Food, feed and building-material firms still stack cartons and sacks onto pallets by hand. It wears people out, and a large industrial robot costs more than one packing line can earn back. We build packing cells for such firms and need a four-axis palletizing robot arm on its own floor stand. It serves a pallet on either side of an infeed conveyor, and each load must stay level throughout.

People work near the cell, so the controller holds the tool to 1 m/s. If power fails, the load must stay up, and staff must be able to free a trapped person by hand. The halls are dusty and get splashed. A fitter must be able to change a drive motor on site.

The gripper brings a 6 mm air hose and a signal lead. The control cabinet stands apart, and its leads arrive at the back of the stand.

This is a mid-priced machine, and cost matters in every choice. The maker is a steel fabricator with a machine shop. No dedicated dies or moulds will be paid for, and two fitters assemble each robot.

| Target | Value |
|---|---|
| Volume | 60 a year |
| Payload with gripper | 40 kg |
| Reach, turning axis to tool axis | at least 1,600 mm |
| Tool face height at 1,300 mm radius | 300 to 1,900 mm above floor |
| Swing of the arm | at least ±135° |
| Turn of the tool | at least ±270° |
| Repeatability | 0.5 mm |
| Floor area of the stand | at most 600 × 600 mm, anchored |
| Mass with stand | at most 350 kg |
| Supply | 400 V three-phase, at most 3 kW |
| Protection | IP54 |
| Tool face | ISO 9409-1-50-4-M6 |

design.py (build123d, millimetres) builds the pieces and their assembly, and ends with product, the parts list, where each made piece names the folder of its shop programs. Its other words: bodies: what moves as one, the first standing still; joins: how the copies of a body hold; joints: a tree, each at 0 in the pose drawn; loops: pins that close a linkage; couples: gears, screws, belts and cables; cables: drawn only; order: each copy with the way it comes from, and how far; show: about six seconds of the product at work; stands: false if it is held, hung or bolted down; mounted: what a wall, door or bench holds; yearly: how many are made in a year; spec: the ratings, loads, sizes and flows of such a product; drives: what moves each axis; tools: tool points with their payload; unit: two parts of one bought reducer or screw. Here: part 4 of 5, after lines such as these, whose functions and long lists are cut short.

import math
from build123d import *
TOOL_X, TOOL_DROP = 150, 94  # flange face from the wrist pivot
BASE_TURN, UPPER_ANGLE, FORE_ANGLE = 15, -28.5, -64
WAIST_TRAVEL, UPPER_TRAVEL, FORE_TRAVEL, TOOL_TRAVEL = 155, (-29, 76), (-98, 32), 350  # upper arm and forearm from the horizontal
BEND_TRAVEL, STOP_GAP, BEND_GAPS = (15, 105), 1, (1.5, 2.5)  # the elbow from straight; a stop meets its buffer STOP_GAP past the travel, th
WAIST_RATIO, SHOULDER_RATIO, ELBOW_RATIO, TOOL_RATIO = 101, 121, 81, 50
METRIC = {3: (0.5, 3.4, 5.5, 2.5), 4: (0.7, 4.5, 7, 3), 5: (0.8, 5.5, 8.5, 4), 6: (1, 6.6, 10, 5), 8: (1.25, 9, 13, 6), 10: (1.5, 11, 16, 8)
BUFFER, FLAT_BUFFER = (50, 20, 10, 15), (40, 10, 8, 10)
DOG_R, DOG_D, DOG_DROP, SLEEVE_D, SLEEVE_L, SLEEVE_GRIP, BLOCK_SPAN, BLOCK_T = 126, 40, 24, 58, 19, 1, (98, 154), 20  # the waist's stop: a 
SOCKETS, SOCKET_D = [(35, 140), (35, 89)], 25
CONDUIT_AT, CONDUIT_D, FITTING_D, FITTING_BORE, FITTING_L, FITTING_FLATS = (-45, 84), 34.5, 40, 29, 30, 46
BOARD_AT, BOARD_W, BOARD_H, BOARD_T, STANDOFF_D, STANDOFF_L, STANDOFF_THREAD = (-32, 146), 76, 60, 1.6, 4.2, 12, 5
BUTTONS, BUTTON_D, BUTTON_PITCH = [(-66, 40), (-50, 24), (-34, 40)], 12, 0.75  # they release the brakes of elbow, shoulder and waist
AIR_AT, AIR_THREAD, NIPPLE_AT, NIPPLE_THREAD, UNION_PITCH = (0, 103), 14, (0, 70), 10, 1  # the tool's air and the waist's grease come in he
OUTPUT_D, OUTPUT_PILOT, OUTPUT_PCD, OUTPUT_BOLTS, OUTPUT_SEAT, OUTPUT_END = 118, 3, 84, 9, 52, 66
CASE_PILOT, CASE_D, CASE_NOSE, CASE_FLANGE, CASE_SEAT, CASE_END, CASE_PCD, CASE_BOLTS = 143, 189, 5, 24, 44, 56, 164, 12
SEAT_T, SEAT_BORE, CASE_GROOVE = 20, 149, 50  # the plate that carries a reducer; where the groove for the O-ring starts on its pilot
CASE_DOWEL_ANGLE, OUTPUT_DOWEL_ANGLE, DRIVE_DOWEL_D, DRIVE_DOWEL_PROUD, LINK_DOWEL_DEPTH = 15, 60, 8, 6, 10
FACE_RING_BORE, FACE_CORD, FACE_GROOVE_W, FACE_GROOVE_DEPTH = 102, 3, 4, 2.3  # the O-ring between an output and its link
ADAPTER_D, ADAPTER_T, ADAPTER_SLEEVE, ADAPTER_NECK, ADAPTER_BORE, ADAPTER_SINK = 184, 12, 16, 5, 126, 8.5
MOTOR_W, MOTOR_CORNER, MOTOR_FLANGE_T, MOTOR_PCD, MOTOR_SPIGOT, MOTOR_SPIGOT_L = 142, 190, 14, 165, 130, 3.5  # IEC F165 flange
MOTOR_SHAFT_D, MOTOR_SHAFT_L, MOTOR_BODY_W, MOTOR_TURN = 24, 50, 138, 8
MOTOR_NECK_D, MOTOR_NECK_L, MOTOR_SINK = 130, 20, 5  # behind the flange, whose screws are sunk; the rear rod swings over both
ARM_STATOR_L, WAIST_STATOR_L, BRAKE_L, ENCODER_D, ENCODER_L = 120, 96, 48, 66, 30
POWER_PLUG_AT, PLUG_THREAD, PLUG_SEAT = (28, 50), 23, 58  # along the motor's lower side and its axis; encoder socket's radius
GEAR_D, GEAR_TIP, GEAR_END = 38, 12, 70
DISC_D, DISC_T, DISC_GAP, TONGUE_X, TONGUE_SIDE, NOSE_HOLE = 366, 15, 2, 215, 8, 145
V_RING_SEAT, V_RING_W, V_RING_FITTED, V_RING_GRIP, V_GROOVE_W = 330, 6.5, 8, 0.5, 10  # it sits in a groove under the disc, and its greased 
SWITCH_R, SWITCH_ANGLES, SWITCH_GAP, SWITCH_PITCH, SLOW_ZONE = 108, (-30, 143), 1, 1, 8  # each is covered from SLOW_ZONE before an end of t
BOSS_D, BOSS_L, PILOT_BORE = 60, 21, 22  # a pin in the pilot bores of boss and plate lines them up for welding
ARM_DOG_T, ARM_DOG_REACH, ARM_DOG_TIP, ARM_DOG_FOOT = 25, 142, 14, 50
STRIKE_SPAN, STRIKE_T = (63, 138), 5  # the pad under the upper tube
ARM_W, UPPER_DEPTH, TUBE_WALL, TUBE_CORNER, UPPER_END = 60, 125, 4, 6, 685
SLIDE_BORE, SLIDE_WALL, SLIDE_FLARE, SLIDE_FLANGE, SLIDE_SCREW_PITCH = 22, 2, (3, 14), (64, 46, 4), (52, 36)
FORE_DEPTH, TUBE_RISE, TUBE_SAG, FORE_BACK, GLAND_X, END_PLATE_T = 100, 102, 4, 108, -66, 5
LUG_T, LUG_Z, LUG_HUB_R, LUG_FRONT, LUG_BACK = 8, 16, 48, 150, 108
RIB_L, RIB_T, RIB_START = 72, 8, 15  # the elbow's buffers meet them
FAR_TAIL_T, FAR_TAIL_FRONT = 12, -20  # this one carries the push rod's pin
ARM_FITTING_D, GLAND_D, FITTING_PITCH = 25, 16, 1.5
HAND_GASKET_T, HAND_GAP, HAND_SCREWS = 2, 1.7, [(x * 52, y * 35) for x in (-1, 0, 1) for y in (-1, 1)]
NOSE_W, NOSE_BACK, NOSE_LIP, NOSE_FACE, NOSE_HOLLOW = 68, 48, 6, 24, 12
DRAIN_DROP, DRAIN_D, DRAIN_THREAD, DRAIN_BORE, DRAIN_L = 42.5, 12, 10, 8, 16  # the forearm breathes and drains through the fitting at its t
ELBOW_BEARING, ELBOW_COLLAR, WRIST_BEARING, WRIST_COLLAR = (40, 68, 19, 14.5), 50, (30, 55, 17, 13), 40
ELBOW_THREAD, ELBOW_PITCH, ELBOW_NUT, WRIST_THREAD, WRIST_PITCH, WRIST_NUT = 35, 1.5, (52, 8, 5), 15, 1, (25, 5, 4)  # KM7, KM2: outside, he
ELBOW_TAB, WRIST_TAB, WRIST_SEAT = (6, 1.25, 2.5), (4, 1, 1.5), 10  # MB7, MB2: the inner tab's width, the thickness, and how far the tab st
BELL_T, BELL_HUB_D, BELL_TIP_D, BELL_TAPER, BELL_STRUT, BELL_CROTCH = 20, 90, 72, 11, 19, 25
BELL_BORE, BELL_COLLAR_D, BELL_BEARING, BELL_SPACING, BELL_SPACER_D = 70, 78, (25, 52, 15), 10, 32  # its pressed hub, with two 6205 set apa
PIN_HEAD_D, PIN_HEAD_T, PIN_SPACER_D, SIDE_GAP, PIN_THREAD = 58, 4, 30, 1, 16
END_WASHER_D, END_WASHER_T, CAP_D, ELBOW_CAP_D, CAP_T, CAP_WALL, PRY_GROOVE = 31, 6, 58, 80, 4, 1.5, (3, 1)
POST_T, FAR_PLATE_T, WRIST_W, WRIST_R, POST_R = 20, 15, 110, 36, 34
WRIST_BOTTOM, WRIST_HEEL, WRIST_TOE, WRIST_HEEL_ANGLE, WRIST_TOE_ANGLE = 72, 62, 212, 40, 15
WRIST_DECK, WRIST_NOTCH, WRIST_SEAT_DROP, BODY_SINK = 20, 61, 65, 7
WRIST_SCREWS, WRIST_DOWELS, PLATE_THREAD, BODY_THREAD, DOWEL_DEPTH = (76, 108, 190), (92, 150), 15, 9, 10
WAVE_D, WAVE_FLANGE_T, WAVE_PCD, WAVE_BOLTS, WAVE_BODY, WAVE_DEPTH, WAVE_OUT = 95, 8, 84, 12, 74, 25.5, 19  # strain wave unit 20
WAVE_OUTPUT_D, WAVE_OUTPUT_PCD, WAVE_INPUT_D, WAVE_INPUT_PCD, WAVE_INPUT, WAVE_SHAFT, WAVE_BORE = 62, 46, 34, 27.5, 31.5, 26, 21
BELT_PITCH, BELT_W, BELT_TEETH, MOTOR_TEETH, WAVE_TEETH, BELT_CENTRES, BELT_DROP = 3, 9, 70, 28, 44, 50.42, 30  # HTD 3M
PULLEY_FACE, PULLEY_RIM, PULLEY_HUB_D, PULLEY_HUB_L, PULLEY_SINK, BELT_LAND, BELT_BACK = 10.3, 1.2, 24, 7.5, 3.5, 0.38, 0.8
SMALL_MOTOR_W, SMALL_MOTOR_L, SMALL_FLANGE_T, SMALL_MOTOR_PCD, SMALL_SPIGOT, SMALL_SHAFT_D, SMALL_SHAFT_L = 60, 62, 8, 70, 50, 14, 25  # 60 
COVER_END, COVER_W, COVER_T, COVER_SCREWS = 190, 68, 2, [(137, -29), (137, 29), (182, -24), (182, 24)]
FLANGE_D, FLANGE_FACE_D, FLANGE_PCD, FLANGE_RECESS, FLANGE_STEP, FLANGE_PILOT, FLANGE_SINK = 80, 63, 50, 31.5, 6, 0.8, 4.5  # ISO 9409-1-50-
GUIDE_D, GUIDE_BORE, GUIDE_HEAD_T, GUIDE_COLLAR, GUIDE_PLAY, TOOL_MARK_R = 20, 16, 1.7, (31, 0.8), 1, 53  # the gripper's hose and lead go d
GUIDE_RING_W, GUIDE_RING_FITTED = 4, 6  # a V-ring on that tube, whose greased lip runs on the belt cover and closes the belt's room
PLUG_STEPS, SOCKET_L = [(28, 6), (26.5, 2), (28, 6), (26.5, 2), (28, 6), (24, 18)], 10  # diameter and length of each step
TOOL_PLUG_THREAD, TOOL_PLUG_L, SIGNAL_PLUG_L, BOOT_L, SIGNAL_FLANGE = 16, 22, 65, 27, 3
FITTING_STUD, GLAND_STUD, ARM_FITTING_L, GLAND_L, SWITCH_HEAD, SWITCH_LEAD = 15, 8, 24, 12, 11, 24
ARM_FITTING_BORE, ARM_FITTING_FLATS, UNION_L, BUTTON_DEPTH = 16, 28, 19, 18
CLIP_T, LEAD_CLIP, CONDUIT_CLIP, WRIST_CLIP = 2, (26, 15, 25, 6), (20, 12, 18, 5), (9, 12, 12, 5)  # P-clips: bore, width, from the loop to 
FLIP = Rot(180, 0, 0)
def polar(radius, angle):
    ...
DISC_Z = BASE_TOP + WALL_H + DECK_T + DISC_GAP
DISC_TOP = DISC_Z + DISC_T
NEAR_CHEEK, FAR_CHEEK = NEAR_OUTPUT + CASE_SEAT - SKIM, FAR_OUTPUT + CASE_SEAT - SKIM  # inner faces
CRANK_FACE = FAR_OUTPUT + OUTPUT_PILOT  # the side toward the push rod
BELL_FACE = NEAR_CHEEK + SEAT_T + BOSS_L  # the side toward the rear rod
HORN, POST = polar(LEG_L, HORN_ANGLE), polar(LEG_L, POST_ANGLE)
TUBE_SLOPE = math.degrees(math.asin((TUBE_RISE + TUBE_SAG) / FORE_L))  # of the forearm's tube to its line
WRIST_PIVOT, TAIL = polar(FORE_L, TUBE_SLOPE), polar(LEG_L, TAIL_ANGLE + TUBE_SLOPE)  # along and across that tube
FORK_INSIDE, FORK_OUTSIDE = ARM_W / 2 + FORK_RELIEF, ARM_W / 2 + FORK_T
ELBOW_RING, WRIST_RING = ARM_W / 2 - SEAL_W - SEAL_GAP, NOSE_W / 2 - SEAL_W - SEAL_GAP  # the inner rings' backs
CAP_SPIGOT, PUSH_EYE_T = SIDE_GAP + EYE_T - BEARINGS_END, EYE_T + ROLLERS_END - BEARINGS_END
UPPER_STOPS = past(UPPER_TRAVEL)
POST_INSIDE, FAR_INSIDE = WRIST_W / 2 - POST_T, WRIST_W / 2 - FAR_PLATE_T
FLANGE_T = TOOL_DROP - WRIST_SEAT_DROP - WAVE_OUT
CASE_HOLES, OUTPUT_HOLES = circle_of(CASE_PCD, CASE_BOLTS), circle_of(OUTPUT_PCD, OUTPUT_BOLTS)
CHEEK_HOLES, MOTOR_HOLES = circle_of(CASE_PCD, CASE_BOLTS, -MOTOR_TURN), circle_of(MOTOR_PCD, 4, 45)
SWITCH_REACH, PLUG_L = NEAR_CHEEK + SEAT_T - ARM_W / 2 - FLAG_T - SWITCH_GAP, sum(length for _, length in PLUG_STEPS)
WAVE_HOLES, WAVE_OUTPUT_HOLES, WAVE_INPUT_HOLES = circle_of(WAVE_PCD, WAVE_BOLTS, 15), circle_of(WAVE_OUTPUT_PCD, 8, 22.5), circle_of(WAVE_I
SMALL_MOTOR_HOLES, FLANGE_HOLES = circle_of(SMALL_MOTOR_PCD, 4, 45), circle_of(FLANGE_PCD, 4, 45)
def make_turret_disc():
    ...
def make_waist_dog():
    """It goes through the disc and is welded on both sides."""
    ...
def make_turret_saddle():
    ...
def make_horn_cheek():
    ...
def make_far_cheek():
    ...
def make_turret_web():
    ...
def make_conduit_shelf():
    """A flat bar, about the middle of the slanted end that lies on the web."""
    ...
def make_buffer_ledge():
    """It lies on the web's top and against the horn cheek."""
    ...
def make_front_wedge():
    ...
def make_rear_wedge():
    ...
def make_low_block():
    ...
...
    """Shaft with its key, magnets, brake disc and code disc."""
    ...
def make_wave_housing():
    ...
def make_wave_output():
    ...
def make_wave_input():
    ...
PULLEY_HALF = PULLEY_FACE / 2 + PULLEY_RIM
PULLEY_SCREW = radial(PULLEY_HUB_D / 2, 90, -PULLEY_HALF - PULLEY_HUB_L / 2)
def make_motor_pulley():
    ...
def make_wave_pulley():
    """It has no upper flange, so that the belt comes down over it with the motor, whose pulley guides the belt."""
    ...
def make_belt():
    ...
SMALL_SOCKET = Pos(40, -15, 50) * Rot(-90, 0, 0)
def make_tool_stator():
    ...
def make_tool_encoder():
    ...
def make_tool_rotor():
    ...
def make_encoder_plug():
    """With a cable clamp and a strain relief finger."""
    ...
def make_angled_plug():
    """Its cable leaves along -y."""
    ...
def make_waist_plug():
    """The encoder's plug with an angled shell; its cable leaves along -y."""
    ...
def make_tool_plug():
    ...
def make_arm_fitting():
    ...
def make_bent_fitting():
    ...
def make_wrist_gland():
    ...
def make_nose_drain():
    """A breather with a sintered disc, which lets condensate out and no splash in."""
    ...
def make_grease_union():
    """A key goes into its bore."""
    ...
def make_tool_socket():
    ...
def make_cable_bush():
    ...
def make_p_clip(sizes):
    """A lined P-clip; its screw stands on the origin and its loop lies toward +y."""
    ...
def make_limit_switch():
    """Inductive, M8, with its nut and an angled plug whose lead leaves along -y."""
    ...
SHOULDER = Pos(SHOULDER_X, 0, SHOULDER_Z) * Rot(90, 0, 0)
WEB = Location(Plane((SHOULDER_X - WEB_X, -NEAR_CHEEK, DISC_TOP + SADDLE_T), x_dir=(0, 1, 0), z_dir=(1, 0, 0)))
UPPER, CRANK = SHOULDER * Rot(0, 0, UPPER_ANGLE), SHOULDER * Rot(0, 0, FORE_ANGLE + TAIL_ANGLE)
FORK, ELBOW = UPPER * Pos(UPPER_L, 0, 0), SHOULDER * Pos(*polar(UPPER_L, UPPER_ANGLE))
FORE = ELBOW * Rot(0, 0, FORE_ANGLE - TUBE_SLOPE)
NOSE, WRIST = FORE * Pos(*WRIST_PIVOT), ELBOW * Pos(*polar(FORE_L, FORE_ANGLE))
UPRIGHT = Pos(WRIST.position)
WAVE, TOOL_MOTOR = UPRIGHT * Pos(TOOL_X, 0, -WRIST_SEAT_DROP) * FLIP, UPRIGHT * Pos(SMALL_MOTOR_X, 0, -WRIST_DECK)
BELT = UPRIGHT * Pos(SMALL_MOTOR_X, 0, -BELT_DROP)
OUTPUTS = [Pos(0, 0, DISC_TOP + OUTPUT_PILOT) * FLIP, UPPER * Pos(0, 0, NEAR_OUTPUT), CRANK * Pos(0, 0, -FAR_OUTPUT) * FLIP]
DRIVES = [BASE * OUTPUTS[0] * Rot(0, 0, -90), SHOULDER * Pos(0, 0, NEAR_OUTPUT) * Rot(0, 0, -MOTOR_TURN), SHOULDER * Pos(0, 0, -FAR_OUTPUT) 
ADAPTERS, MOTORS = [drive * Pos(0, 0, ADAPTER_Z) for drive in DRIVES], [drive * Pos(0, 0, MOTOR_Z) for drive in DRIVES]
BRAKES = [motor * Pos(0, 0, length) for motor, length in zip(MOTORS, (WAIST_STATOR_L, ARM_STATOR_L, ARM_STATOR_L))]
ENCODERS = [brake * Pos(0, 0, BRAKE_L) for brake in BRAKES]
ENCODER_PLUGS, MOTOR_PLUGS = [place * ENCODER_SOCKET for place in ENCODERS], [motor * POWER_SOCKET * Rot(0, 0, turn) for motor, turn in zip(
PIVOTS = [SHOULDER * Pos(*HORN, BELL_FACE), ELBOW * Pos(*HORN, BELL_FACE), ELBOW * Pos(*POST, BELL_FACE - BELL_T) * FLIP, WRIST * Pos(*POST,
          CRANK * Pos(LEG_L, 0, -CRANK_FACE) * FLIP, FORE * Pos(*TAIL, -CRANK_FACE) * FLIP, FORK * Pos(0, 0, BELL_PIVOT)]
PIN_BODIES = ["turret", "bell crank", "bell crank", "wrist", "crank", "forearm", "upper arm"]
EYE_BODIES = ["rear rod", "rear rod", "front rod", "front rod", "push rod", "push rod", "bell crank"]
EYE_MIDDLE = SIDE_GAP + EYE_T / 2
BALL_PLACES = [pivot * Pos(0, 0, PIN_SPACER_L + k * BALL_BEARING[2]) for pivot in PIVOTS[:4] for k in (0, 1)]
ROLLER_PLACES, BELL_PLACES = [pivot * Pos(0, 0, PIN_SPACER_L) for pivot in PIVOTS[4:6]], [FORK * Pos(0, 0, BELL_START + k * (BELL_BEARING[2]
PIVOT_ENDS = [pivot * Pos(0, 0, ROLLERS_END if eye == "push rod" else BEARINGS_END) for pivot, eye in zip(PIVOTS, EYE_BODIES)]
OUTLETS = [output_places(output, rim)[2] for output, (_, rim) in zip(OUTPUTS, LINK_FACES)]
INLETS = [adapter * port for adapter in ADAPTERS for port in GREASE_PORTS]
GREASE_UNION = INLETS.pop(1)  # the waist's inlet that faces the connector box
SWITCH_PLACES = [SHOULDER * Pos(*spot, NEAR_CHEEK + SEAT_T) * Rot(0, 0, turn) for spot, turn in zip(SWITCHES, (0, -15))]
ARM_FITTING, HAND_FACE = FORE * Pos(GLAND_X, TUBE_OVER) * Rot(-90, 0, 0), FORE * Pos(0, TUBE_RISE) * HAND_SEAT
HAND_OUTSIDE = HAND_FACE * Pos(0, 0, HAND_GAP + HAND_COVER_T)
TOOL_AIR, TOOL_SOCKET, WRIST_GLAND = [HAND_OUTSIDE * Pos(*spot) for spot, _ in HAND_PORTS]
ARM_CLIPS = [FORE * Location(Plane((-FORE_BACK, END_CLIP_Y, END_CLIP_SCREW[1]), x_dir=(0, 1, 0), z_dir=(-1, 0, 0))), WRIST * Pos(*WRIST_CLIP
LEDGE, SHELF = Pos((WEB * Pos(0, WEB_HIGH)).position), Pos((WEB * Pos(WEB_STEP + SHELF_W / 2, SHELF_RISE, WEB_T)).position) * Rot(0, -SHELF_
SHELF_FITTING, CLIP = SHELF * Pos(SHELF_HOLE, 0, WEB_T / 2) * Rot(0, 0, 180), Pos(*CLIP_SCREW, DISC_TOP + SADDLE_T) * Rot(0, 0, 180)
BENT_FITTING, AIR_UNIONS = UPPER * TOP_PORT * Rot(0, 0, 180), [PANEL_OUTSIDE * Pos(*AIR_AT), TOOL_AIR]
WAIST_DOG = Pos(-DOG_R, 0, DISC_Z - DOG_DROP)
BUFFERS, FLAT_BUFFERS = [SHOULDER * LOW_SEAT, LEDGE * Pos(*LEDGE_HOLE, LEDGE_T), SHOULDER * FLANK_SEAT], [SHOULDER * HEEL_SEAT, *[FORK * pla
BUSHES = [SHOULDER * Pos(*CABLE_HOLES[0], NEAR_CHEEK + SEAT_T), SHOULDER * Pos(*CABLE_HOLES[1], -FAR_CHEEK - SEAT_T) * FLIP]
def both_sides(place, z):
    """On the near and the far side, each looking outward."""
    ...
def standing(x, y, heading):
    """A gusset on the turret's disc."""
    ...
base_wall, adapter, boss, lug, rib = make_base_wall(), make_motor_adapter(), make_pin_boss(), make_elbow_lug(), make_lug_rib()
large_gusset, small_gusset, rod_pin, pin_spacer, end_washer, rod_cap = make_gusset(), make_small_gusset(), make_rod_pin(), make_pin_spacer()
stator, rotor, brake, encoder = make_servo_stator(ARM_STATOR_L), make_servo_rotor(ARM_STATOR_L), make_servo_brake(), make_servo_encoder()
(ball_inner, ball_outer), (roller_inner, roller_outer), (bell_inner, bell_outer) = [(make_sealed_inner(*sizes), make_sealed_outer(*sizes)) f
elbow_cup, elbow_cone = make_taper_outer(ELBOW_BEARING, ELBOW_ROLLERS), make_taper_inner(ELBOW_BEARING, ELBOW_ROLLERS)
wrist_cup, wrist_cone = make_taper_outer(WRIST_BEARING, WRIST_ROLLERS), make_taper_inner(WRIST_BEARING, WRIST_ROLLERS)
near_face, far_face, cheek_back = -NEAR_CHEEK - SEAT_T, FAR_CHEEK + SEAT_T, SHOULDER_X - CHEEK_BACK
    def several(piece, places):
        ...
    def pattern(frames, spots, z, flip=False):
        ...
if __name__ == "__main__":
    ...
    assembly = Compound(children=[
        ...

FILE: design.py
        *several(make_o_ring(FACE_RING_BORE, FACE_CORD), pattern(OUTPUTS, [(0, 0)], -FACE_GROOVE_DEPTH / 2)),  # Output ring
        *several(make_dowel(DRIVE_DOWEL_D, 16), pattern(OUTPUTS, [polar(OUTPUT_PCD / 2, OUTPUT_DOWEL_ANGLE)], -LINK_DOWEL_DEPTH)),  # Output dowel
        *several(make_dowel(DRIVE_DOWEL_D, 24), pattern(DRIVES, [polar(CASE_PCD / 2, CASE_DOWEL_ANGLE)], CASE_SEAT - DRIVE_DOWEL_PROUD)),  # Case dowel
        *several(make_set_screw(6, 6), pattern(INLETS, [(0, 0)], -0.5)),  # Grease plug
        GREASE_UNION * make_grease_union(),  # Grease union-1
        *several(make_set_screw(8, 8), pattern(OUTLETS, [(0, 0)], -0.5)),  # Outlet plug
        *several(make_cap_screw(8, 40), pattern(ADAPTERS, CASE_HOLES, ADAPTER_T - ADAPTER_SINK)),  # Case screw
        MOTORS[0] * make_servo_stator(WAIST_STATOR_L),  # Waist stator-1
        MOTORS[0] * make_servo_rotor(WAIST_STATOR_L),  # Waist rotor-1
        BRAKES[0] * brake,  # Waist brake-1
        ENCODERS[0] * encoder,  # Waist encoder-1
        *several(stator, MOTORS[1:]),  # Arm stator
        *several(rotor, MOTORS[1:]),  # Arm rotor
        *several(brake, BRAKES[1:]),  # Arm brake
        *several(encoder, ENCODERS[1:]),  # Arm encoder
        *several(make_cap_screw(8, 30), pattern(DRIVES, [(0, 0)], GEAR_TIP, True)),  # Gear screw
        *several(make_button_screw(10, 20), pattern(MOTORS, MOTOR_HOLES, MOTOR_FLANGE_T - MOTOR_SINK)),  # Motor screw
        ENCODER_PLUGS[0] * make_waist_plug(),  # Waist plug-1
        *several(make_angled_plug(), [*MOTOR_PLUGS[1:], MOTOR_PLUGS[0]]),  # Motor plug
        *several(make_encoder_plug(), ENCODER_PLUGS[1:]),  # Encoder plug

        Pos(0, 0, DISC_Z) * make_turret_disc(),  # Turret disc-1
        Pos(0, 0, DISC_Z - DISC_GAP + V_RING_FITTED) * FLIP * make_v_ring(),  # Waist seal-1
        Pos(0, 0, DISC_TOP) * make_turret_saddle(),  # Turret saddle-1
        SHOULDER * Pos(0, 0, NEAR_CHEEK) * make_horn_cheek(),  # Horn cheek-1
        SHOULDER * Pos(0, 0, -far_face) * make_far_cheek(),  # Far cheek-1
        WEB * make_turret_web(),  # Turret web-1
        SHELF * make_conduit_shelf(),  # Conduit shelf-1
        *several(large_gusset, [standing(cheek_back, near_face + SEAT_T / 2, 180), standing(cheek_back + 18, near_face, -90), standing(cheek_back, far_face - SEAT_T / 2, 180)]),  # Gusset
        *several(small_gusset, [standing(95, near_face, -90), standing(cheek_back + 18, far_face, 90), standing(60, far_face, 90)]),  # Small gusset
        *several(boss, [PIVOTS[k] * Pos(0, 0, -BOSS_L) for k in (0, 5)]),  # Pin boss
        WAIST_DOG * make_waist_dog(),  # Waist dog-1
        WAIST_DOG * tube(SLEEVE_D, DOG_D - SLEEVE_GRIP, SLEEVE_L),  # Dog sleeve-1
        SHOULDER * make_front_wedge(),  # Front wedge-1
        SHOULDER * make_low_block(),  # Low block-1
        SHOULDER * make_rear_wedge(),  # Rear wedge-1
        LEDGE * make_buffer_ledge(),  # Buffer ledge-1
        *several(make_buffer(*BUFFER), BUFFERS),  # Buffer
        *several(make_buffer(*FLAT_BUFFER), FLAT_BUFFERS),  # Flat buffer
        *several(make_limit_switch(), SWITCH_PLACES),  # Limit switch
        *several(make_cable_bush(), BUSHES),  # Cable bush
        CLIP * make_p_clip(LEAD_CLIP),  # Lead clip-1
        CLIP * Pos(0, 0, CLIP_T) * make_cap_screw(6, 12),  # Clip screw-1

        UPPER * make_shoulder_hub(),  # Shoulder hub-1
        *several(make_switch_flag(), [UPPER * Pos(0, 0, ARM_W / 2) * Rot(0, 0, angle) for angle in FLAG_ANGLES]),  # Switch flag
        UPPER * Pos(0, 0, ARM_W / 2 - ARM_DOG_T) * Rot(0, 0, 180 - UPPER_STOPS[1]) * make_shoulder_dog(),  # Shoulder dog-1
        UPPER * make_upper_tube(),  # Upper tube-1
        UPPER * Pos(sum(STRIKE_SPAN) / 2, -UPPER_DEPTH / 2) * Rot(90, 0, 0) * make_strike_pad(),  # Strike pad-1
        FORK * make_tube_end(),  # Tube end-1
        *several(make_bent_fitting(), [BENT_FITTING, SHELF_FITTING]),  # Bent fitting
        UPPER * make_conduit_guide(),  # Conduit guide-1
        *several(make_button_screw(4, 8), pattern([UPPER * SLIDE_SEAT], SLIDE_SCREWS, SLIDE_FLANGE[2])),  # Guide screw
        FORK * Pos(0, 0, FORK_OUTSIDE) * FLIP * make_near_fork(),  # Near fork-1
        FORK * Pos(0, 0, -FORK_OUTSIDE) * make_far_fork(),  # Far fork-1
        CRANK * Pos(0, 0, -CRANK_FACE) * make_drive_crank(),  # Drive crank-1
        FORK * make_elbow_shaft(),  # Elbow shaft-1
        FORK * Pos(0, 0, ELBOW_RING) * make_elbow_spacer(),  # Elbow spacer-1
        FORK * Pos(0, 0, FORK_OUTSIDE) * make_tab_washer(ELBOW_THREAD, ELBOW_NUT, ELBOW_TAB),  # Elbow lock washer-1
        FORK * Pos(0, 0, FORK_OUTSIDE + ELBOW_TAB[1]) * make_shaft_nut(ELBOW_THREAD, ELBOW_NUT),  # Elbow nut-1
        *several(elbow_cup, both_sides(FORK, ELBOW_RING - ELBOW_BEARING[2])),  # Elbow bearing outer ring
        *several(elbow_cone, both_sides(FORK, ELBOW_RING - ELBOW_BEARING[2])),  # Elbow bearing inner ring
        *several(make_lip_seal(ELBOW_COLLAR, ELBOW_BEARING[1]), [place * FLIP for place in both_sides(FORK, ARM_W / 2)]),  # Elbow seal

        FORE * Pos(0, TUBE_RISE) * make_fore_tube(),  # Fore tube-1
        FORE * Pos(-FORE_BACK, TUBE_RISE) * Plane.YZ.location * make_fore_end(),  # Fore end-1
        *several(lug, [FORE * Pos(0, 0, z) for z in (LUG_Z, -LUG_Z - LUG_T)]),  # Elbow lug
        *several(rib, [FORE * Rot(0, 0, flank) * Pos(LUG_HUB_R - RIB_T, side * (RIB_L / 2 + RIB_START)) * Plane.YZ.location for flank, side in zip(LUG_FLANKS, (1, -1))]),  # Lug rib
        FORE * make_elbow_hub(),  # Elbow hub-1
        FORE * Pos(0, 0, ARM_W / 2) * make_near_tail(),  # Near tail-1
        FORE * Pos(0, 0, -ARM_W / 2 - FAR_TAIL_T) * make_far_tail(),  # Far tail-1
        NOSE * make_fore_nose(),  # Fore nose-1
        ARM_FITTING * make_arm_fitting(),  # Arm fitting-1
        ARM_CLIPS[0] * make_p_clip(CONDUIT_CLIP),  # Conduit clip-1
        NOSE * DRAIN_PORT * make_nose_drain(),  # Nose drain-1
        HAND_FACE * Pos(0, 0, (HAND_GAP - HAND_GASKET_T) / 2) * make_hand_gasket(),  # Hand hole gasket-1
        HAND_FACE * Pos(0, 0, HAND_GAP) * make_hand_cover(),  # Hand hole cover-1
        *several(make_button_screw(4, 10), pattern([HAND_OUTSIDE], HAND_SCREWS, 0)),  # Hand hole screw
        WRIST_GLAND * make_wrist_gland(),  # Wrist gland-1
        TOOL_SOCKET * make_tool_socket(),  # Tool socket-1

        SHOULDER * Pos(*HORN, BELL_FACE + EYE_MIDDLE) * Rot(0, 0, UPPER_ANGLE) * make_long_rod(),  # Long rod-1
        FORE * Pos(*TAIL, -CRANK_FACE - SIDE_GAP - PUSH_EYE_T / 2) * Rot(0, 0, UPPER_ANGLE - FORE_ANGLE + TUBE_SLOPE) * Rot(0, 180, 0) * make_push_rod(),  # Push rod-1
        ELBOW * Pos(*POST, WRIST_W / 2 + EYE_MIDDLE) * Rot(0, 0, FORE_ANGLE) * make_front_rod(),  # Front rod-1
        ELBOW * Pos(0, 0, BELL_FACE - BELL_T) * make_bell_crank(),  # Bell crank-1
        ELBOW * Pos(0, 0, BELL_START) * make_bell_hub(),  # Bell hub-1
        BELL_PLACES[0] * Pos(0, 0, BELL_BEARING[2]) * make_bell_spacer(),  # Bell spacer-1
        PIVOTS[0] * make_horn_pin(),  # Horn pin-1
        *several(rod_pin, PIVOTS[1:4]),  # Rod pin
        PIVOTS[4] * make_crank_pin(),  # Crank pin-1
        PIVOTS[5] * make_tail_pin(),  # Tail pin-1
        *several(pin_spacer, PIVOTS[:5]),  # Pin spacer
        *several(ball_inner, BALL_PLACES),  # Ball bearing inner ring
        *several(ball_outer, BALL_PLACES),  # Ball bearing outer ring
        *several(roller_inner, ROLLER_PLACES),  # Roller bearing inner ring
        *several(roller_outer, ROLLER_PLACES),  # Roller bearing outer ring
        *several(bell_inner, BELL_PLACES),  # Bell bearing inner ring
        *several(bell_outer, BELL_PLACES),  # Bell bearing outer ring
        *several(end_washer, PIVOT_ENDS),  # End washer
        *several(make_sunk_screw(20), pattern(PIVOT_ENDS, [(0, 0)], END_WASHER_T)),  # End screw
        *several(rod_cap, pattern(PIVOT_ENDS[:4], [(0, 0)], CAP_SPIGOT)),  # Rod cap

        *several(make_push_cap(), pattern(PIVOT_ENDS[4:6], [(0, 0)], CAP_SPIGOT)),  # Push cap
        PIVOT_ENDS[6] * Pos(0, 0, CAP_SPIGOT) * make_elbow_cap(),  # Elbow cap-1

        UPRIGHT * make_wrist_body(),  # Wrist body-1
        WRIST * Pos(0, 0, POST_INSIDE) * make_post_plate(),  # Post plate-1
        WRIST * Pos(0, 0, -WRIST_W / 2) * make_far_plate(),  # Far plate-1
        *several(make_dowel(6, 20), pattern([UPRIGHT], BODY_DOWELS, -WRIST_R - DOWEL_DEPTH)),  # Wrist dowel
        *several(make_cap_screw(6, 40), pattern([UPRIGHT], BODY_SCREWS, BODY_SINK - WRIST_BOTTOM, True)),  # Plate screw
        WRIST * make_wrist_shaft(),  # Wrist shaft-1
        WRIST * Pos(0, 0, WRIST_RING) * make_wrist_spacer(),  # Wrist spacer-1
        WRIST * Pos(0, 0, NUT_FACE) * make_tab_washer(WRIST_THREAD, WRIST_NUT, WRIST_TAB),  # Wrist lock washer-1
        WRIST * Pos(0, 0, NUT_FACE + WRIST_TAB[1]) * make_shaft_nut(WRIST_THREAD, WRIST_NUT),  # Wrist nut-1
        *several(wrist_cup, both_sides(WRIST, WRIST_RING - WRIST_BEARING[2])),  # Wrist bearing outer ring
        *several(wrist_cone, both_sides(WRIST, WRIST_RING - WRIST_BEARING[2])),  # Wrist bearing inner ring
        *several(make_lip_seal(WRIST_COLLAR, WRIST_BEARING[1]), [place * FLIP for place in both_sides(WRIST, NOSE_W / 2)]),  # Wrist seal
        WAVE * make_wave_housing(),  # Tool reducer housing-1
        WAVE * make_wave_output(),  # Tool reducer output-1
        WAVE * make_wave_input(),  # Tool reducer input-1
        *several(make_cap_screw(3, 16), pattern([WAVE], WAVE_HOLES, WAVE_FLANGE_T)),  # Reducer screw
        BELT * Pos(BELT_CENTRES, 0) * make_wave_pulley(),  # Reducer pulley-1
        *several(make_cap_screw(3, 10), pattern([BELT * Pos(BELT_CENTRES, 0)], WAVE_INPUT_HOLES, PULLEY_HALF - PULLEY_SINK)),  # Pulley screw
        BELT * make_belt(),  # Belt-1
        BELT * make_motor_pulley(),  # Motor pulley-1
        BELT * PULLEY_SCREW * make_set_screw(4, 5),  # Pulley set screw-1
        TOOL_MOTOR * make_tool_stator(),  # Tool stator-1
        TOOL_MOTOR * make_tool_rotor(),  # Tool rotor-1
        TOOL_MOTOR * Pos(0, 0, SMALL_MOTOR_L) * make_tool_encoder(),  # Tool encoder-1
        TOOL_MOTOR * SMALL_SOCKET * make_tool_plug(),  # Tool plug-1
        ARM_CLIPS[1] * make_p_clip(WRIST_CLIP),  # Wrist clip-1
        *several(make_button_screw(5, 12), pattern(ARM_CLIPS, [(0, 0)], CLIP_T)),  # Arm clip screw
        *several(make_cap_screw(4, 16), pattern([TOOL_MOTOR], SMALL_MOTOR_HOLES, SMALL_FLANGE_T)),  # Tool motor screw
        UPRIGHT * Pos(0, 0, -WRIST_DECK) * make_belt_cover(),  # Belt cover-1
        *several(make_button_screw(4, 10), pattern([UPRIGHT], COVER_SCREWS, COVER_T - WRIST_DECK)),  # Cover screw
        WAVE * Pos(0, 0, WAVE_OUT) * make_tool_flange(),  # Tool flange-1
        WAVE * Pos(0, 0, WAVE_OUT) * make_guide_tube(),  # Guide tube-1
        UPRIGHT * Pos(TOOL_X, 0, COVER_T + GUIDE_RING_FITTED - WRIST_DECK) * FLIP * make_v_ring(GUIDE_D, GUIDE_RING_W, GUIDE_RING_FITTED),  # Guide seal-1
        *several(make_cap_screw(4, 10), pattern([WAVE], WAVE_OUTPUT_HOLES, WAVE_OUT + FLANGE_T - FLANGE_SINK)),  # Flange screw
    ])


def copies(piece, *numbers):
    return [f"{piece}-{number}" for number in numbers or (1,)]


def run_of(piece, count, lot=0):
    """The lot-th run of count copies."""
    return copies(piece, *range(lot * count + 1, lot * count + count + 1))


def firsts(*pieces):
    return [f"{piece}-1" for piece in pieces]


def spot(place, *point):
    return [round(value, 3) for value in (place * Pos(*point)).position] if point else [round(value, 3) for value in place.position]


def heading(place, *way):
    return [round(value, 5) for value in ((place * Pos(*way)).position - place.position).normalized()]


def made(name, material, finish, **more):
    return {name: {"folder": name.lower().replace(" ", "_"), "material": material, "finish": finish, **more}}


def bought(name, sold_as, finish=None, material=None, grams=None, threads=None, **more):
    facts = {"bought": sold_as, "finish": finish, "material": material, "grams": grams, "threads": threads, **more}
    return {name: {key: value for key, value in facts.items() if value}}


def thread(size, start, end, place=Location(), male=False, pitch=None):
    return {"male": male, "d": size, "pitch": pitch or METRIC[size][0], "from": spot(place, 0, 0, start), "to": spot(place, 0, 0, end)}


def threads(size, spots, start, end):
    return [thread(size, start, end, Pos(x, y)) for x, y in spots]


YELLOW, BLACK, DARK, BRIGHT, NICKEL = "#ffa200 paint", "#17181b paint", "blackened steel", "steel", "#8f8a72 paint"
MILD, STRUCTURAL, ALLOY, ALUMINIUM = "mild steel S235", "structural steel S355", "alloy steel 42CrMo4", "aluminium 6061-T6"
AXES, RATIOS = ("Waist", "Shoulder", "Elbow"), (WAIST_RATIO, SHOULDER_RATIO, ELBOW_RATIO)


def reducer_pieces(axis, ratio):
    unit = f"cycloidal reducer, size 80, {ratio} to 1, 784 N m, with main bearings and input gear"
    return {**bought(f"{axis} reducer case", unit, DARK, "steel", 3900, threads(8, CASE_HOLES, CASE_SEAT, CASE_FLANGE)), **bought(f"{axis} reducer output", unit, BRIGHT, "steel", 4400),
            **bought(f"{axis} reducer bearing", unit, BRIGHT, "steel", 330), **bought(f"{axis} reducer seal", unit, "black rubber", "rubber NBR", 30), **bought(f"{axis} input gear", unit, BRIGHT, "steel", 220)}


def servo_pieces(axis, unit, stator_grams, rotor_grams):
    def socket(place):
        return [thread(PLUG_THREAD, 0, SOCKET_L, place, True, 1)]
    return {**bought(f"{axis} stator", unit, "#26272b paint", "steel", stator_grams, socket(POWER_SOCKET)), **bought(f"{axis} rotor", unit, BRIGHT, "steel", rotor_grams, [thread(8, -MOTOR_SHAFT_L, 20 - MOTOR_SHAFT_L)]),
            **bought(f"{axis} brake", unit, "#34353a paint", "aluminium", 1700), **bought(f"{axis} encoder", unit, "black plastic", "PA6-GF30", 250, socket(ENCODER_SOCKET))}


def buffer_piece(name, sizes, grams):
    diameter, height, size, stud = sizes
    return bought(name, f"polyurethane rubber buffer {diameter} x {height}, 95 Shore A, with M{size} stud", "black rubber", "rubber", grams, [thread(size, 0, -stud, male=True)])


TOOL_REDUCER, TOOL_SERVO = "strain wave reducer, hollow unit 20, 50 to 1, 25 N m, bore 21", "AC servo motor 400 W, 1.27 N m at 3000 rpm, 5000 rpm at most, 230 V, 60 frame, with thermal protector and absolute encoder"
BALLS, ELBOW_TAPER, WRIST_TAPER = "sealed ball bearing 6905-2RS, 25 x 42 x 9", "taper roller bearing 32008, 40 x 68 x 19", "taper roller bearing 32006, 30 x 55 x 17"
POWER_CONNECTOR, PLUG_NUT = "heavy rectangular connector size 10B, 18 poles and earth, 500 V 16 A, housing and hood", [thread(PLUG_THREAD, 0, SOCKET_L, pitch=1)]
ROLLERS, BELL_BALLS = "sealed double row cylindrical roller bearing NNF 5005, 25 x 47 x 30", "sealed ball bearing 6205-2RS, 25 x 52 x 15"
TERMINAL, PUSH_BUTTON = "crimp ring terminal M6, blue, 1.5-2.5 mm2", "flush push button M12, one closing contact, 24 V 2 A"
ARM_STUD, SMALL_STUD, DRAIN_STUD = [[thread(size, 0, -GLAND_STUD, male=True, pitch=FITTING_PITCH)] for size in (ARM_FITTING_D, GLAND_D, DRAIN_D)]


def round_connector(use, boot, coding):
    plug_unit, ends = f"round cable plug, {coding}, with cable clamp and boot", ((0, -14), (SIGNAL_FLANGE, SIGNAL_FLANGE + SOCKET_L))
    return {**bought(f"{use} socket", f"round panel socket M25, {coding}", NICKEL, "aluminium", 40, [thread(SOCKET_D, *span, male=True, pitch=1.5) for span in ends]),
            **bought(f"{use} plug", plug_unit, NICKEL, "aluminium", 110, [thread(SOCKET_D, 0, SOCKET_L, pitch=1.5)]), **bought(boot, plug_unit, "black rubber", "rubber CR", 6)}


def clip_piece(name, sizes, grams):
    bore, width, _, screw = sizes
    return bought(name, f"rubber-lined P-clip DIN 3016, {bore} x {width}, for M{screw}", "zinc steel", "steel", grams)


PIECES = {
    **made("Pedestal foot", MILD, BLACK), **made("Pedestal wall", MILD, BLACK), **made("Hatch wall", MILD, BLACK), **made("Hatch cover", MILD, BLACK), **made("Pedestal top", MILD, BLACK), **made("Pedestal pad", MILD, BLACK),
    **made("Base plate", MILD, BLACK), **made("Base wall", MILD, BLACK), **made("Waist seat", MILD, BLACK), **made("Base deck", MILD, BLACK), **made("Waist block", STRUCTURAL, BLACK),
    **made("Near hood", MILD, BLACK), **made("Far hood", MILD, BLACK), **made("Box frame", MILD, BLACK), **made("Box panel", MILD, BLACK), **made("Box gasket", "foam", "black rubber"),
    **made("Window pane", "acrylic", "clear"), **made("Brake board", "FR4", "green plastic"), **made("Motor adapter", STRUCTURAL, DARK),
    **made("Turret disc", MILD, YELLOW), **made("Turret saddle", MILD, YELLOW), **made("Horn cheek", MILD, YELLOW), **made("Far cheek", MILD, YELLOW),
    **made("Turret web", MILD, YELLOW), **made("Conduit shelf", MILD, YELLOW), **made("Gusset", MILD, YELLOW), **made("Small gusset", MILD, YELLOW), **made("Pin boss", STRUCTURAL, YELLOW),
    **made("Waist dog", STRUCTURAL, YELLOW), **made("Front wedge", MILD, YELLOW), **made("Low block", STRUCTURAL, YELLOW), **made("Rear wedge", MILD, YELLOW), **made("Buffer ledge", STRUCTURAL, YELLOW), **made("Shoulder dog", STRUCTURAL, YELLOW), **made("Strike pad", STRUCTURAL, YELLOW), **made("Tube end", MILD, YELLOW),
    **made("Shoulder hub", STRUCTURAL, YELLOW), **made("Switch flag", MILD, YELLOW), **made("Upper tube", STRUCTURAL, YELLOW), **made("Near fork", STRUCTURAL, YELLOW), **made("Far fork", STRUCTURAL, YELLOW),
    **made("Drive crank", STRUCTURAL, YELLOW), **made("Fore tube", STRUCTURAL, YELLOW), **made("Fore end", MILD, YELLOW), **made("Elbow lug", STRUCTURAL, YELLOW),
    **made("Lug rib", STRUCTURAL, YELLOW), **made("Elbow hub", STRUCTURAL, YELLOW), **made("Near tail", STRUCTURAL, YELLOW), **made("Far tail", STRUCTURAL, YELLOW), **made("Fore nose", STRUCTURAL, YELLOW),
    **made("Conduit guide", "PA12", "black plastic"), **made("Hand hole cover", MILD, YELLOW), **made("Hand hole gasket", "rubber NBR", "black rubber"),
    **made("Long rod", STRUCTURAL, BLACK), **made("Push rod", STRUCTURAL, BLACK), **made("Front rod", STRUCTURAL, BLACK), **made("Bell crank", STRUCTURAL, BLACK), **made("Bell hub", STRUCTURAL, DARK),
    **made("Elbow shaft", ALLOY, DARK, threads=[thread(ELBOW_THREAD, *ELBOW_THREAD_SPAN, male=True, pitch=ELBOW_PITCH)]), **made("Wrist shaft", ALLOY, BRIGHT, threads=[thread(WRIST_THREAD, *WRIST_THREAD_SPAN, male=True, pitch=WRIST_PITCH)]),
    **made("Horn pin", ALLOY, DARK), **made("Rod pin", ALLOY, DARK), **made("Crank pin", ALLOY, DARK), **made("Tail pin", ALLOY, DARK),
    **made("Pin spacer", "steel C45", DARK), **made("Elbow spacer", "steel C45", DARK), **made("Wrist spacer", "steel C45", DARK), **made("Bell spacer", "steel C45", DARK), **made("End washer", "steel C45", DARK),
    **made("Rod cap", ALUMINIUM, BLACK), **made("Push cap", ALUMINIUM, BLACK), **made("Elbow cap", ALUMINIUM, BLACK), **made("Guide tube", ALUMINIUM, "aluminium"),
    **made("Wrist body", ALUMINIUM, BLACK), **made("Post plate", ALUMINIUM, BLACK), **made("Far plate", ALUMINIUM, BLACK), **made("Belt cover", "aluminium 5052-H32", BLACK), **made("Tool flange", "steel C45", BRIGHT),

    **{name: facts for axis, ratio in zip(AXES, RATIOS) for name, facts in reducer_pieces(axis, ratio).items()},
    **servo_pieces("Waist", "AC servo motor 1 kW, 6.3 N m at 1500 rpm, 3100 rpm at most, 400 V, with shaft seal, 24 V brake of 16 N m, thermal protector and absolute encoder", 4300, 1900),
    **servo_pieces("Arm", "AC servo motor 1.5 kW, 9.5 N m at 1500 rpm, 3100 rpm at most, 400 V, with shaft seal, 24 V brake of 16 N m, thermal protector and absolute encoder", 5600, 2500),
    **bought("Tool stator", TOOL_SERVO, BLACK, "steel", 850, [thread(TOOL_PLUG_THREAD, 0, 8, SMALL_SOCKET, True, 0.75)]), **bought("Tool rotor", TOOL_SERVO, BRIGHT, "steel", 330), **bought("Tool encoder", TOOL_SERVO, "black plastic", "PA6-GF30", 70),
    **bought("Tool reducer housing", TOOL_REDUCER, DARK, "steel", 938), **bought("Tool reducer output", TOOL_REDUCER, BRIGHT, "steel", 276, threads(4, WAVE_OUTPUT_HOLES, WAVE_OUT, WAVE_OUT - 6)),
    **bought("Tool reducer input", TOOL_REDUCER, BRIGHT, "steel", 120, threads(3, WAVE_INPUT_HOLES, -WAVE_INPUT, 4.5 - WAVE_INPUT)),
    **bought("Belt", f"timing belt HTD {BELT_TEETH * BELT_PITCH}-3M-{BELT_W}", "black rubber", "rubber CR", 6), **bought("Reducer pulley", "timing pulley HTD 3M, 44 teeth, one flange, for a hub of 34", "aluminium", "aluminium", 25),
    **bought("Motor pulley", "timing pulley HTD 3M, 28 teeth, flanged, bore 14 with keyway", "aluminium", "aluminium", 22, [thread(4, 0, -5, PULLEY_SCREW)]),
    **bought("Ball bearing inner ring", BALLS, BRIGHT, "steel", 14), **bought("Ball bearing outer ring", BALLS, BRIGHT, "steel", 28),
    **bought("Roller bearing inner ring", ROLLERS, BRIGHT, "steel", 80), **bought("Roller bearing outer ring", ROLLERS, BRIGHT, "steel", 150),
    **bought("Bell bearing inner ring", BELL_BALLS, BRIGHT, "steel", 40), **bought("Bell bearing outer ring", BELL_BALLS, BRIGHT, "steel", 90),
    **bought("Elbow bearing outer ring", ELBOW_TAPER, BRIGHT, "steel", 89), **bought("Elbow bearing inner ring", ELBOW_TAPER, BRIGHT, "steel", 181),
    **bought("Wrist bearing outer ring", WRIST_TAPER, BRIGHT, "steel", 56), **bought("Wrist bearing inner ring", WRIST_TAPER, BRIGHT, "steel", 114),
    **bought("Elbow seal", "rotary shaft seal 50 x 68 x 7, type A, nbr", "black rubber", "rubber NBR", 15), **bought("Wrist seal", "rotary shaft seal 40 x 55 x 7, type A, nbr", "black rubber", "rubber NBR", 10),
    **bought("Elbow nut", "bearing lock nut KM7, M35x1.5", BRIGHT, "steel", 53, [thread(ELBOW_THREAD, 0, ELBOW_NUT[1], pitch=ELBOW_PITCH)]), **bought("Elbow lock washer", "tab washer MB7", BRIGHT, "steel", 11),
    **bought("Wrist nut", "bearing lock nut KM2, M15x1", DARK, "steel", 10, [thread(WRIST_THREAD, 0, WRIST_NUT[1], pitch=WRIST_PITCH)]), **bought("Wrist lock washer", "tab washer MB2", BRIGHT, "steel", 3),
    **bought("Adapter ring", "ORING 139x2"), **bought("Motor ring", "ORING 130x2"), **bought("Output ring", f"ORING {FACE_RING_BORE}x{FACE_CORD}"),
    **buffer_piece("Buffer", BUFFER, 72), **buffer_piece("Flat buffer", FLAT_BUFFER, 32), **bought("Dog sleeve", "polyurethane rubber buffer sleeve 58 x 39 x 19, 95 Shore A", "black rubber", "rubber", 33),
    **bought("Limit switch", "inductive proximity switch M8x1, 24 V, range 2 mm, normally closed, with lock nut and angled plug", "black plastic", "brass", 25, [thread(8, 0, -SWITCH_REACH, male=True, pitch=SWITCH_PITCH)]),
    **bought("Waist plug", "round encoder plug, 10 poles, angled", NICKEL, "aluminium", 60, PLUG_NUT), **bought("Motor plug", "round servo power plug M23, 6 poles, angled, 630 V 20 A", "black plastic", "zinc", 90, PLUG_NUT),
    **bought("Encoder plug", "round encoder plug, 10 poles, with cable clamp", NICKEL, "aluminium", 90, PLUG_NUT), **bought("Tool plug", "round hybrid plug M16, 250 V 10 A", NICKEL, "zinc", 30, [thread(TOOL_PLUG_THREAD, 0, 8, pitch=0.75)]),
    **round_connector("Signal", "Plug boot", "19 poles, key A"), **round_connector("Feedback", "Feedback boot", "17 poles, key B"),
    **bought("Release switch", PUSH_BUTTON, DARK, "brass", 9, [thread(BUTTON_D, 0, -12, male=True, pitch=BUTTON_PITCH)]), **bought("Release button", PUSH_BUTTON, "black plastic", "PA6", 0.2),
    **bought("Button nut", "hex lock nut M12x0.75, 14 across flats, 3 high", BRIGHT, "brass", 1.4, [thread(BUTTON_D, 0, 3, pitch=BUTTON_PITCH)]),
    **bought("Tool socket", "round panel socket M12, 8 poles, 30 V 2 A, with M16x1.5 stud", NICKEL, "brass", 25, [thread(GLAND_D, 0, -FITTING_STUD, male=True, pitch=FITTING_PITCH)]),
    **bought("Air union", "push-in bulkhead union M14x1 for a hose of 6", NICKEL, "brass", 28, [thread(AIR_THREAD, 0, -UNION_L, male=True, pitch=UNION_PITCH)]),
    **bought("Grease union", "push-in grease fitting M6 for a hose of 6", NICKEL, "brass", 9, [thread(6, 0, -5, male=True)]),
    **bought("Grease nipple", "bulkhead grease nipple DIN 71412, M10x1, for a hose of 6", "zinc steel", "steel", 13, [thread(NIPPLE_THREAD, 0, -UNION_L, male=True, pitch=UNION_PITCH)]),
    **bought("Socket nut", "hex lock nut M25x1.5, 30 across flats, 3.5 high", BRIGHT, "brass", 9.5, [thread(SOCKET_D, 0, 3.5, pitch=1.5)]),
    **bought("Fitting nut", "hex lock nut M40x1.5, 46 across flats, 4 high", BRIGHT, "brass", 19, [thread(FITTING_D, 0, 4, pitch=1.5)]),
    **bought("Power socket", POWER_CONNECTOR, "#9a9c9a paint", "aluminium", 190), **bought("Power hood", POWER_CONNECTOR, "#9a9c9a paint", "aluminium", 230),
    **bought("Conduit fitting", "conduit fitting M40x1.5 for a conduit of 34.5", "black plastic", "PA6", 42, [thread(FITTING_D, 0, -FITTING_STUD, male=True, pitch=1.5)]),
    **bought("Arm fitting", "conduit fitting M25x1.5 for a conduit of 20", "black plastic", "PA6", 14, ARM_STUD), **bought("Bent fitting", "swivel conduit fitting M25x1.5, 45 degrees, for a conduit of 20", "black plastic", "PA6", 16, ARM_STUD),
    **bought("Wall gland", "cable gland M16x1.5, for 4.5 to 10, IP68", "black plastic", "PA6", 6, SMALL_STUD), **bought("Wrist gland", "swivel cable gland M16x1.5, swept 90 degrees, IP68", "black plastic", "PA6", 14, SMALL_STUD),
    **bought("Conduit insert", "multi-hole sealing insert for an M40 conduit fitting, ten holes", "black rubber", "TPE", 4), **bought("Nose drain", "breather drain M12x1.5, IP66", NICKEL, "brass", 20, DRAIN_STUD),
    **bought("Waist seal", "V-ring seal type L, for a seat of 315 to 335, nbr", "black rubber", "rubber NBR", 45), **bought("Guide seal", "V-ring seal type A, for a shaft of 19 to 21, nbr", "black rubber", "rubber NBR", 1.4),
    **bought("Cable bush", "push-in cable bush for a hole of 28, 20 long", "black plastic", "PA6", 3), **clip_piece("Lead clip", LEAD_CLIP, 14), **clip_piece("Conduit clip", CONDUIT_CLIP, 10), **clip_piece("Wrist clip", WRIST_CLIP, 6),
    **bought("Earth lug", TERMINAL, "tin", "copper, tinned", 1.06), **bought("Lug sleeve", TERMINAL, "blue plastic", "pvc", 0.09), **bought("Earth washer", "ISO7089 M6"),
    **bought("Gasket spacer", "aluminium round spacer M5 x 2, plain, outside 8", "aluminium", "aluminium", 0.15),
    **bought("Standoff", "blind clinch standoff M3, 12 long, barrel 4.2", "zinc steel", "steel", 1.11, [thread(3, STANDOFF_L, STANDOFF_L - STANDOFF_THREAD)]),

    # Cap screws are class 12.9, button screws 10.9. All screws are set with thread locker, which also seals those that lead into a grease room, the forearm or the connector box.
    **bought("Base dowel", "ISO2338 10x40"), **bought("Wrist dowel", "ISO2338 6x20"), **bought("Case dowel", "ISO2338 8x24"), **bought("Output dowel", "ISO2338 8x16"),
    **bought("Base screw", "ISO4762 M12x40", DARK), **bought("Jacking screw", "ISO4762 M12x35", DARK), **bought("Output screw", "ISO4762 M12x70", DARK), **bought("Case screw", "ISO4762 M8x40", DARK),
    **bought("Gear screw", "ISO4762 M8x30", DARK), **bought("Motor screw", "ISO7380 M10x20", DARK), **bought("Earth screw", "ISO4762 M6x12"), **bought("Clip screw", "ISO4762 M6x12", DARK),
    **bought("Plate screw", "ISO4762 M6x40", DARK), **bought("Reducer screw", "ISO4762 M3x16", DARK), **bought("Pulley screw", "ISO4762 M3x10", DARK), **bought("Tool motor screw", "ISO4762 M4x16", DARK),
    **bought("Flange screw", "ISO4762 M4x10", DARK), **bought("Socket screw", "ISO4762 M4x8"), **bought("End screw", "ISO10642 M8x20", DARK),
    **bought("Panel screw", "ISO7380 M5x12", DARK), **bought("Board screw", "ISO7380 M3x6"), **bought("Cover screw", "ISO7380 M4x10", DARK), **bought("Hatch screw", "ISO7380 M4x6", DARK),
    **bought("Guide screw", "ISO7380 M4x8", DARK), **bought("Hand hole screw", "ISO7380 M4x10", DARK), **bought("Arm clip screw", "ISO7380 M5x12", DARK),
    **bought("Grease plug", "ISO4026 M6x6", DARK), **bought("Outlet plug", "ISO4026 M8x8", DARK), **bought("Pulley set screw", "ISO4026 M4x5", DARK),
}


# What moves as one


def inlet_plugs(k):
    return copies("Grease plug", 2 * k, 2 * k + 1) if k else firsts("Grease plug", "Grease union")


def drive_fixed(k):
    """What a main drive leaves on the body that carries it."""
    motor, number = ("Arm", k) if k else ("Waist", 1)
    return [*firsts(f"{AXES[k]} reducer case", f"{AXES[k]} reducer seal"), *run_of(f"{AXES[k]} reducer bearing", 2), *[f"{motor} {part}-{number}" for part in ("stator", "brake", "encoder")],
            *[f"{piece}-{k + 1}" for piece in ("Motor adapter", "Adapter ring", "Motor ring", "Case dowel")], *inlet_plugs(k), *run_of("Case screw", CASE_BOLTS, k), *run_of("Motor screw", 4, k)]


def drive_output(k):
    return [f"{AXES[k]} reducer output-1", *[f"{piece}-{k + 1}" for piece in ("Output ring", "Output dowel", "Outlet plug")], *run_of("Output screw", OUTPUT_BOLTS, k)]


def rings(k, side):
    """The inner or outer rings of the bearings at a pivot."""
    kind, *numbers = [*[("Ball", 2 * n + 1, 2 * n + 2) for n in range(4)], ("Roller", 1), ("Roller", 2), ("Bell", 1, 2)][k]
    return copies(f"{kind} bearing {side} ring", *numbers)


ROTORS, STATORS = ["Waist rotor-1", "Arm rotor-1", "Arm rotor-2"], ["Waist stator-1", "Arm stator-1", "Arm stator-2"]
PINS, CAPS = ["Horn pin-1", *run_of("Rod pin", 3), *firsts("Crank pin", "Tail pin", "Elbow shaft")], [*run_of("Rod cap", 4), *run_of("Push cap", 2), "Elbow cap-1"]
PIN_HOLDERS = ["Horn cheek-1", "Bell crank-1", "Bell crank-1", "Post plate-1", "Drive crank-1", "Far tail-1"]
EYES = ["Long rod-1", "Long rod-1", "Front rod-1", "Front rod-1", "Push rod-1", "Push rod-1", "Bell hub-1"]
ON_DISC, ON_WEB = [*firsts("Turret saddle", "Horn cheek", "Far cheek", "Waist dog", "Front wedge", "Low block"), *run_of("Gusset", 3), *run_of("Small gusset", 3)], firsts("Conduit shelf", "Rear wedge", "Buffer ledge")
TURRET_FRAME = ["Turret disc-1", *ON_DISC, "Turret web-1", *ON_WEB, "Pin boss-1"]
UPPER_FRAME = [*firsts("Shoulder hub", "Shoulder dog", "Upper tube", "Strike pad", "Tube end", "Near fork", "Far fork"), *run_of("Switch flag", 2)]
FORE_FRAME = [*firsts("Fore tube", "Fore end", "Elbow hub", "Near tail", "Far tail", "Fore nose"), *run_of("Elbow lug", 2), *run_of("Lug rib", 2), "Pin boss-2"]
ON_HAND_COVER = ["Air union-2", *firsts("Tool socket", "Wrist gland")]

BODIES = {
    "base": ["Base plate-1"],
    "turret": [*TURRET_FRAME, *drive_output(0), *drive_fixed(1), *drive_fixed(2), *firsts("Dog sleeve", "Waist seal", "Conduit insert", "Flat buffer"), *run_of("Buffer", 3), *run_of("Limit switch", 2), *run_of("Motor plug", 2), *run_of("Encoder plug", 2),
               *run_of("Cable bush", 2), *firsts("Lead clip", "Clip screw"), *[f"{piece}-2" for piece in ("Conduit fitting", "Fitting nut", "Bent fitting", "Earth washer", "Earth lug", "Lug sleeve", "Earth screw")]],
    "upper arm": [*UPPER_FRAME, *drive_output(1), *firsts("Elbow spacer", "Elbow lock washer", "Elbow nut", "Bell spacer", "Bent fitting", "Conduit guide"), *run_of("Guide screw", 4), *run_of("Elbow bearing inner ring", 2), *copies("Flat buffer", 2, 3)],
    "crank": ["Drive crank-1", *drive_output(2)],
    "forearm": [*FORE_FRAME, *firsts("Arm fitting", "Conduit clip", "Arm clip screw", "Nose drain", "Hand hole gasket", "Hand hole cover"), *ON_HAND_COVER, *run_of("Hand hole screw", len(HAND_SCREWS)),
                *[f"{joint} {part}-{n}" for joint in ("Elbow", "Wrist") for part in ("bearing outer ring", "seal") for n in (1, 2)]],
    "push rod": ["Push rod-1"], "rear rod": ["Long rod-1"], "bell crank": firsts("Bell crank", "Bell hub"), "front rod": ["Front rod-1"],
    "wrist": [*firsts("Wrist body", "Post plate", "Far plate", "Wrist shaft", "Wrist spacer", "Wrist lock washer", "Wrist nut", "Tool reducer housing", "Tool stator", "Tool encoder", "Tool plug", "Wrist clip", "Belt", "Belt cover"),
              "Arm clip screw-2", *run_of("Wrist dowel", 4), *run_of("Plate screw", 6), *run_of("Wrist bearing inner ring", 2), *run_of("Reducer screw", WAVE_BOLTS), *run_of("Tool motor screw", 4), *run_of("Cover screw", 4)],
    "flange": [*firsts("Tool flange", "Guide tube", "Guide seal", "Tool reducer output"), *run_of("Flange screw", 8)],
    "tool input": ["Tool reducer input-1", "Reducer pulley-1", *run_of("Pulley screw", 6)],
    "tool rotor": firsts("Tool rotor", "Motor pulley", "Pulley set screw"),
    **{f"{axis.lower()} rotor": [ROTORS[k], f"{axis} input gear-1", f"Gear screw-{k + 1}"] for k, axis in enumerate(AXES)},
}
for k, (pin_body, eye_body) in enumerate(zip(PIN_BODIES, EYE_BODIES)):
    BODIES[pin_body] += [PINS[k], *[f"Pin spacer-{k + 1}"] * (k < 5), *rings(k, "inner"), f"End washer-{k + 1}", f"End screw-{k + 1}"]
    BODIES[eye_body] += [*rings(k, "outer"), CAPS[k]]


def joined(how, first, *others):
    return [[first, other, how] for other in others]


JOINS = [
    *[join for wall in firsts("Pedestal wall", "Hatch wall") for join in joined("weld", wall, "Pedestal foot-1", "Pedestal top-1")], *joined("weld", "Pedestal wall-1", "Hatch wall-1"), *joined("weld", "Pedestal top-1", "Pedestal pad-1"),
    *[join for wall in run_of("Base wall", 2) for join in joined("weld", wall, *firsts("Base plate", "Waist seat", "Base deck"))], *joined("weld", "Base wall-1", "Base wall-2"),
    *joined("weld", "Near hood-1", *firsts("Far hood", "Base plate", "Box frame"), "Base wall-2"), *joined("weld", "Far hood-1", *firsts("Base plate", "Box frame", "Base wall")),
    *joined("weld", "Box frame-1", "Base plate-1"), *joined("weld", "Waist seat-1", "Waist block-1"), *joined("glue", "Far hood-1", "Window pane-1"), *joined("press", "Bell crank-1", "Bell hub-1"),
    *joined("press", "Pedestal top-1", *run_of("Base dowel", 2)), *joined("press", "Box panel-1", *run_of("Standoff", 4)), *joined("press", "Wrist body-1", *run_of("Wrist dowel", 4)),
    *joined("weld", "Turret disc-1", *ON_DISC), *joined("weld", "Turret saddle-1", *firsts("Horn cheek", "Far cheek", "Turret web")),
    *joined("weld", "Horn cheek-1", *firsts("Turret web", "Pin boss", "Buffer ledge"), *copies("Gusset", 1, 2), "Small gusset-1"), *joined("weld", "Far cheek-1", *firsts("Turret web", "Rear wedge"), "Gusset-3", *copies("Small gusset", 2, 3)),
    *joined("weld", "Turret web-1", *ON_WEB), *joined("press", "Waist dog-1", "Dog sleeve-1"), *joined("press", "Horn cheek-1", "Cable bush-1"), *joined("press", "Far cheek-1", "Cable bush-2"),
    *joined("press", "Turret disc-1", "Waist seal-1"), *joined("press", "Conduit fitting-2", "Conduit insert-1"),
    *joined("weld", "Upper tube-1", *firsts("Shoulder hub", "Strike pad", "Tube end", "Near fork", "Far fork")), *joined("weld", "Shoulder hub-1", "Shoulder dog-1", *run_of("Switch flag", 2)),
    *[[plate, f"Case dowel-{k + 1}", "press"] for k, plate in enumerate(firsts("Waist seat", "Horn cheek", "Far cheek"))],
    *[[link, f"Output dowel-{k + 1}", "press"] for k, link in enumerate(firsts("Turret saddle", "Shoulder hub", "Drive crank"))], *joined("press", "Tool flange-1", "Guide tube-1"), *joined("press", "Guide tube-1", "Guide seal-1"),
    *joined("weld", "Fore tube-1", *firsts("Fore end", "Near tail", "Far tail", "Fore nose"), *run_of("Elbow lug", 2)), *joined("weld", "Far tail-1", "Pin boss-2"),
    *[join for side in run_of("Elbow lug", 2) for join in joined("weld", side, "Elbow hub-1", *run_of("Lug rib", 2))],
    *[join for holder, joint in (("Elbow hub-1", "Elbow"), ("Fore nose-1", "Wrist")) for join in joined("press", holder, *run_of(f"{joint} bearing outer ring", 2), *run_of(f"{joint} seal", 2))],
    # Inner rings have a light k5 fit; it is the nut or the end screw that holds them
    *[join for joint in ("Elbow", "Wrist") for join in joined("press", f"{joint} shaft-1", *run_of(f"{joint} bearing inner ring", 2))],
    *[[stud, holder, "press"] for stud, holder in zip(PINS, PIN_HOLDERS)], *[join for k, stud in enumerate(PINS) for join in joined("press", stud, *rings(k, "inner"))],
    *[join for k, eye in enumerate(EYES) for join in joined("press", eye, *rings(k, "outer"), CAPS[k])],
]

# Joints

UP, RAISE = [0, 0, 1], [0, -1, 0]
SHOULDER_RANGE, CRANK_RANGE = [angle - UPPER_ANGLE for angle in UPPER_TRAVEL], [angle - FORE_ANGLE for angle in FORE_TRAVEL]
WAIST_RANGE, ELBOW_RANGE = [BASE_TURN - WAIST_TRAVEL, BASE_TURN + WAIST_TRAVEL], [UPPER_ANGLE - FORE_ANGLE - bend for bend in BEND_TRAVEL[::-1]]


def hinge(name, on, moves, place, axis=RAISE, **more):
    return {"name": name, "type": "hinge", "on": on, "moves": moves, "at": spot(place), "axis": axis, **more}


def eye_middle(k):
    return Pos((PIVOTS[k].position + PIVOT_ENDS[k].position) / 2)

JOINTS = [
    hinge("waist", "base", "turret", Pos(0, 0, DISC_TOP), UP, range=WAIST_RANGE, after={"shoulder": 60, "crank": 40}),
    hinge("shoulder", "turret", "upper arm", OUTPUTS[1], range=SHOULDER_RANGE, after={"elbow": -9}),
    hinge("crank", "turret", "crank", OUTPUTS[2], range=CRANK_RANGE, after={"elbow": -9}),
    hinge("elbow", "upper arm", "forearm", ELBOW, range=ELBOW_RANGE, after={"shoulder": 52}),
    hinge("push rod", "crank", "push rod", eye_middle(4)), hinge("rear rod", "turret", "rear rod", eye_middle(0)),
    hinge("bell crank", "upper arm", "bell crank", eye_middle(6)), hinge("front rod", "bell crank", "front rod", eye_middle(2)), hinge("wrist pivot", "forearm", "wrist", WRIST),
    hinge("tool", "wrist", "flange", WAVE, UP, range=[-TOOL_TRAVEL, TOOL_TRAVEL]), hinge("tool input", "wrist", "tool input", WAVE, UP), hinge("tool rotor", "wrist", "tool rotor", TOOL_MOTOR, UP),
    hinge("waist rotor", "base", "waist rotor", MOTORS[0], UP), hinge("shoulder rotor", "turret", "shoulder rotor", MOTORS[1]), hinge("elbow rotor", "turret", "elbow rotor", MOTORS[2]),
]


# Order of assembly


def put(pieces, place, *way, travel=120):
    """The pieces come from that way in the frame of place."""
    return {"put": [pieces] if isinstance(pieces, str) else pieces, "from": heading(place, *way), "travel": travel}


def first(piece):
    return {"put": [piece] if isinstance(piece, str) else piece}


def group(name, *moves):
    return {"group": name, "steps": list(moves)}


def sidelong(pieces, *moves):
    """The pieces come along several straight moves, given from their place outward."""
    return {**first(pieces), "path": [list(move) for move in moves]}


WORLD = Location()
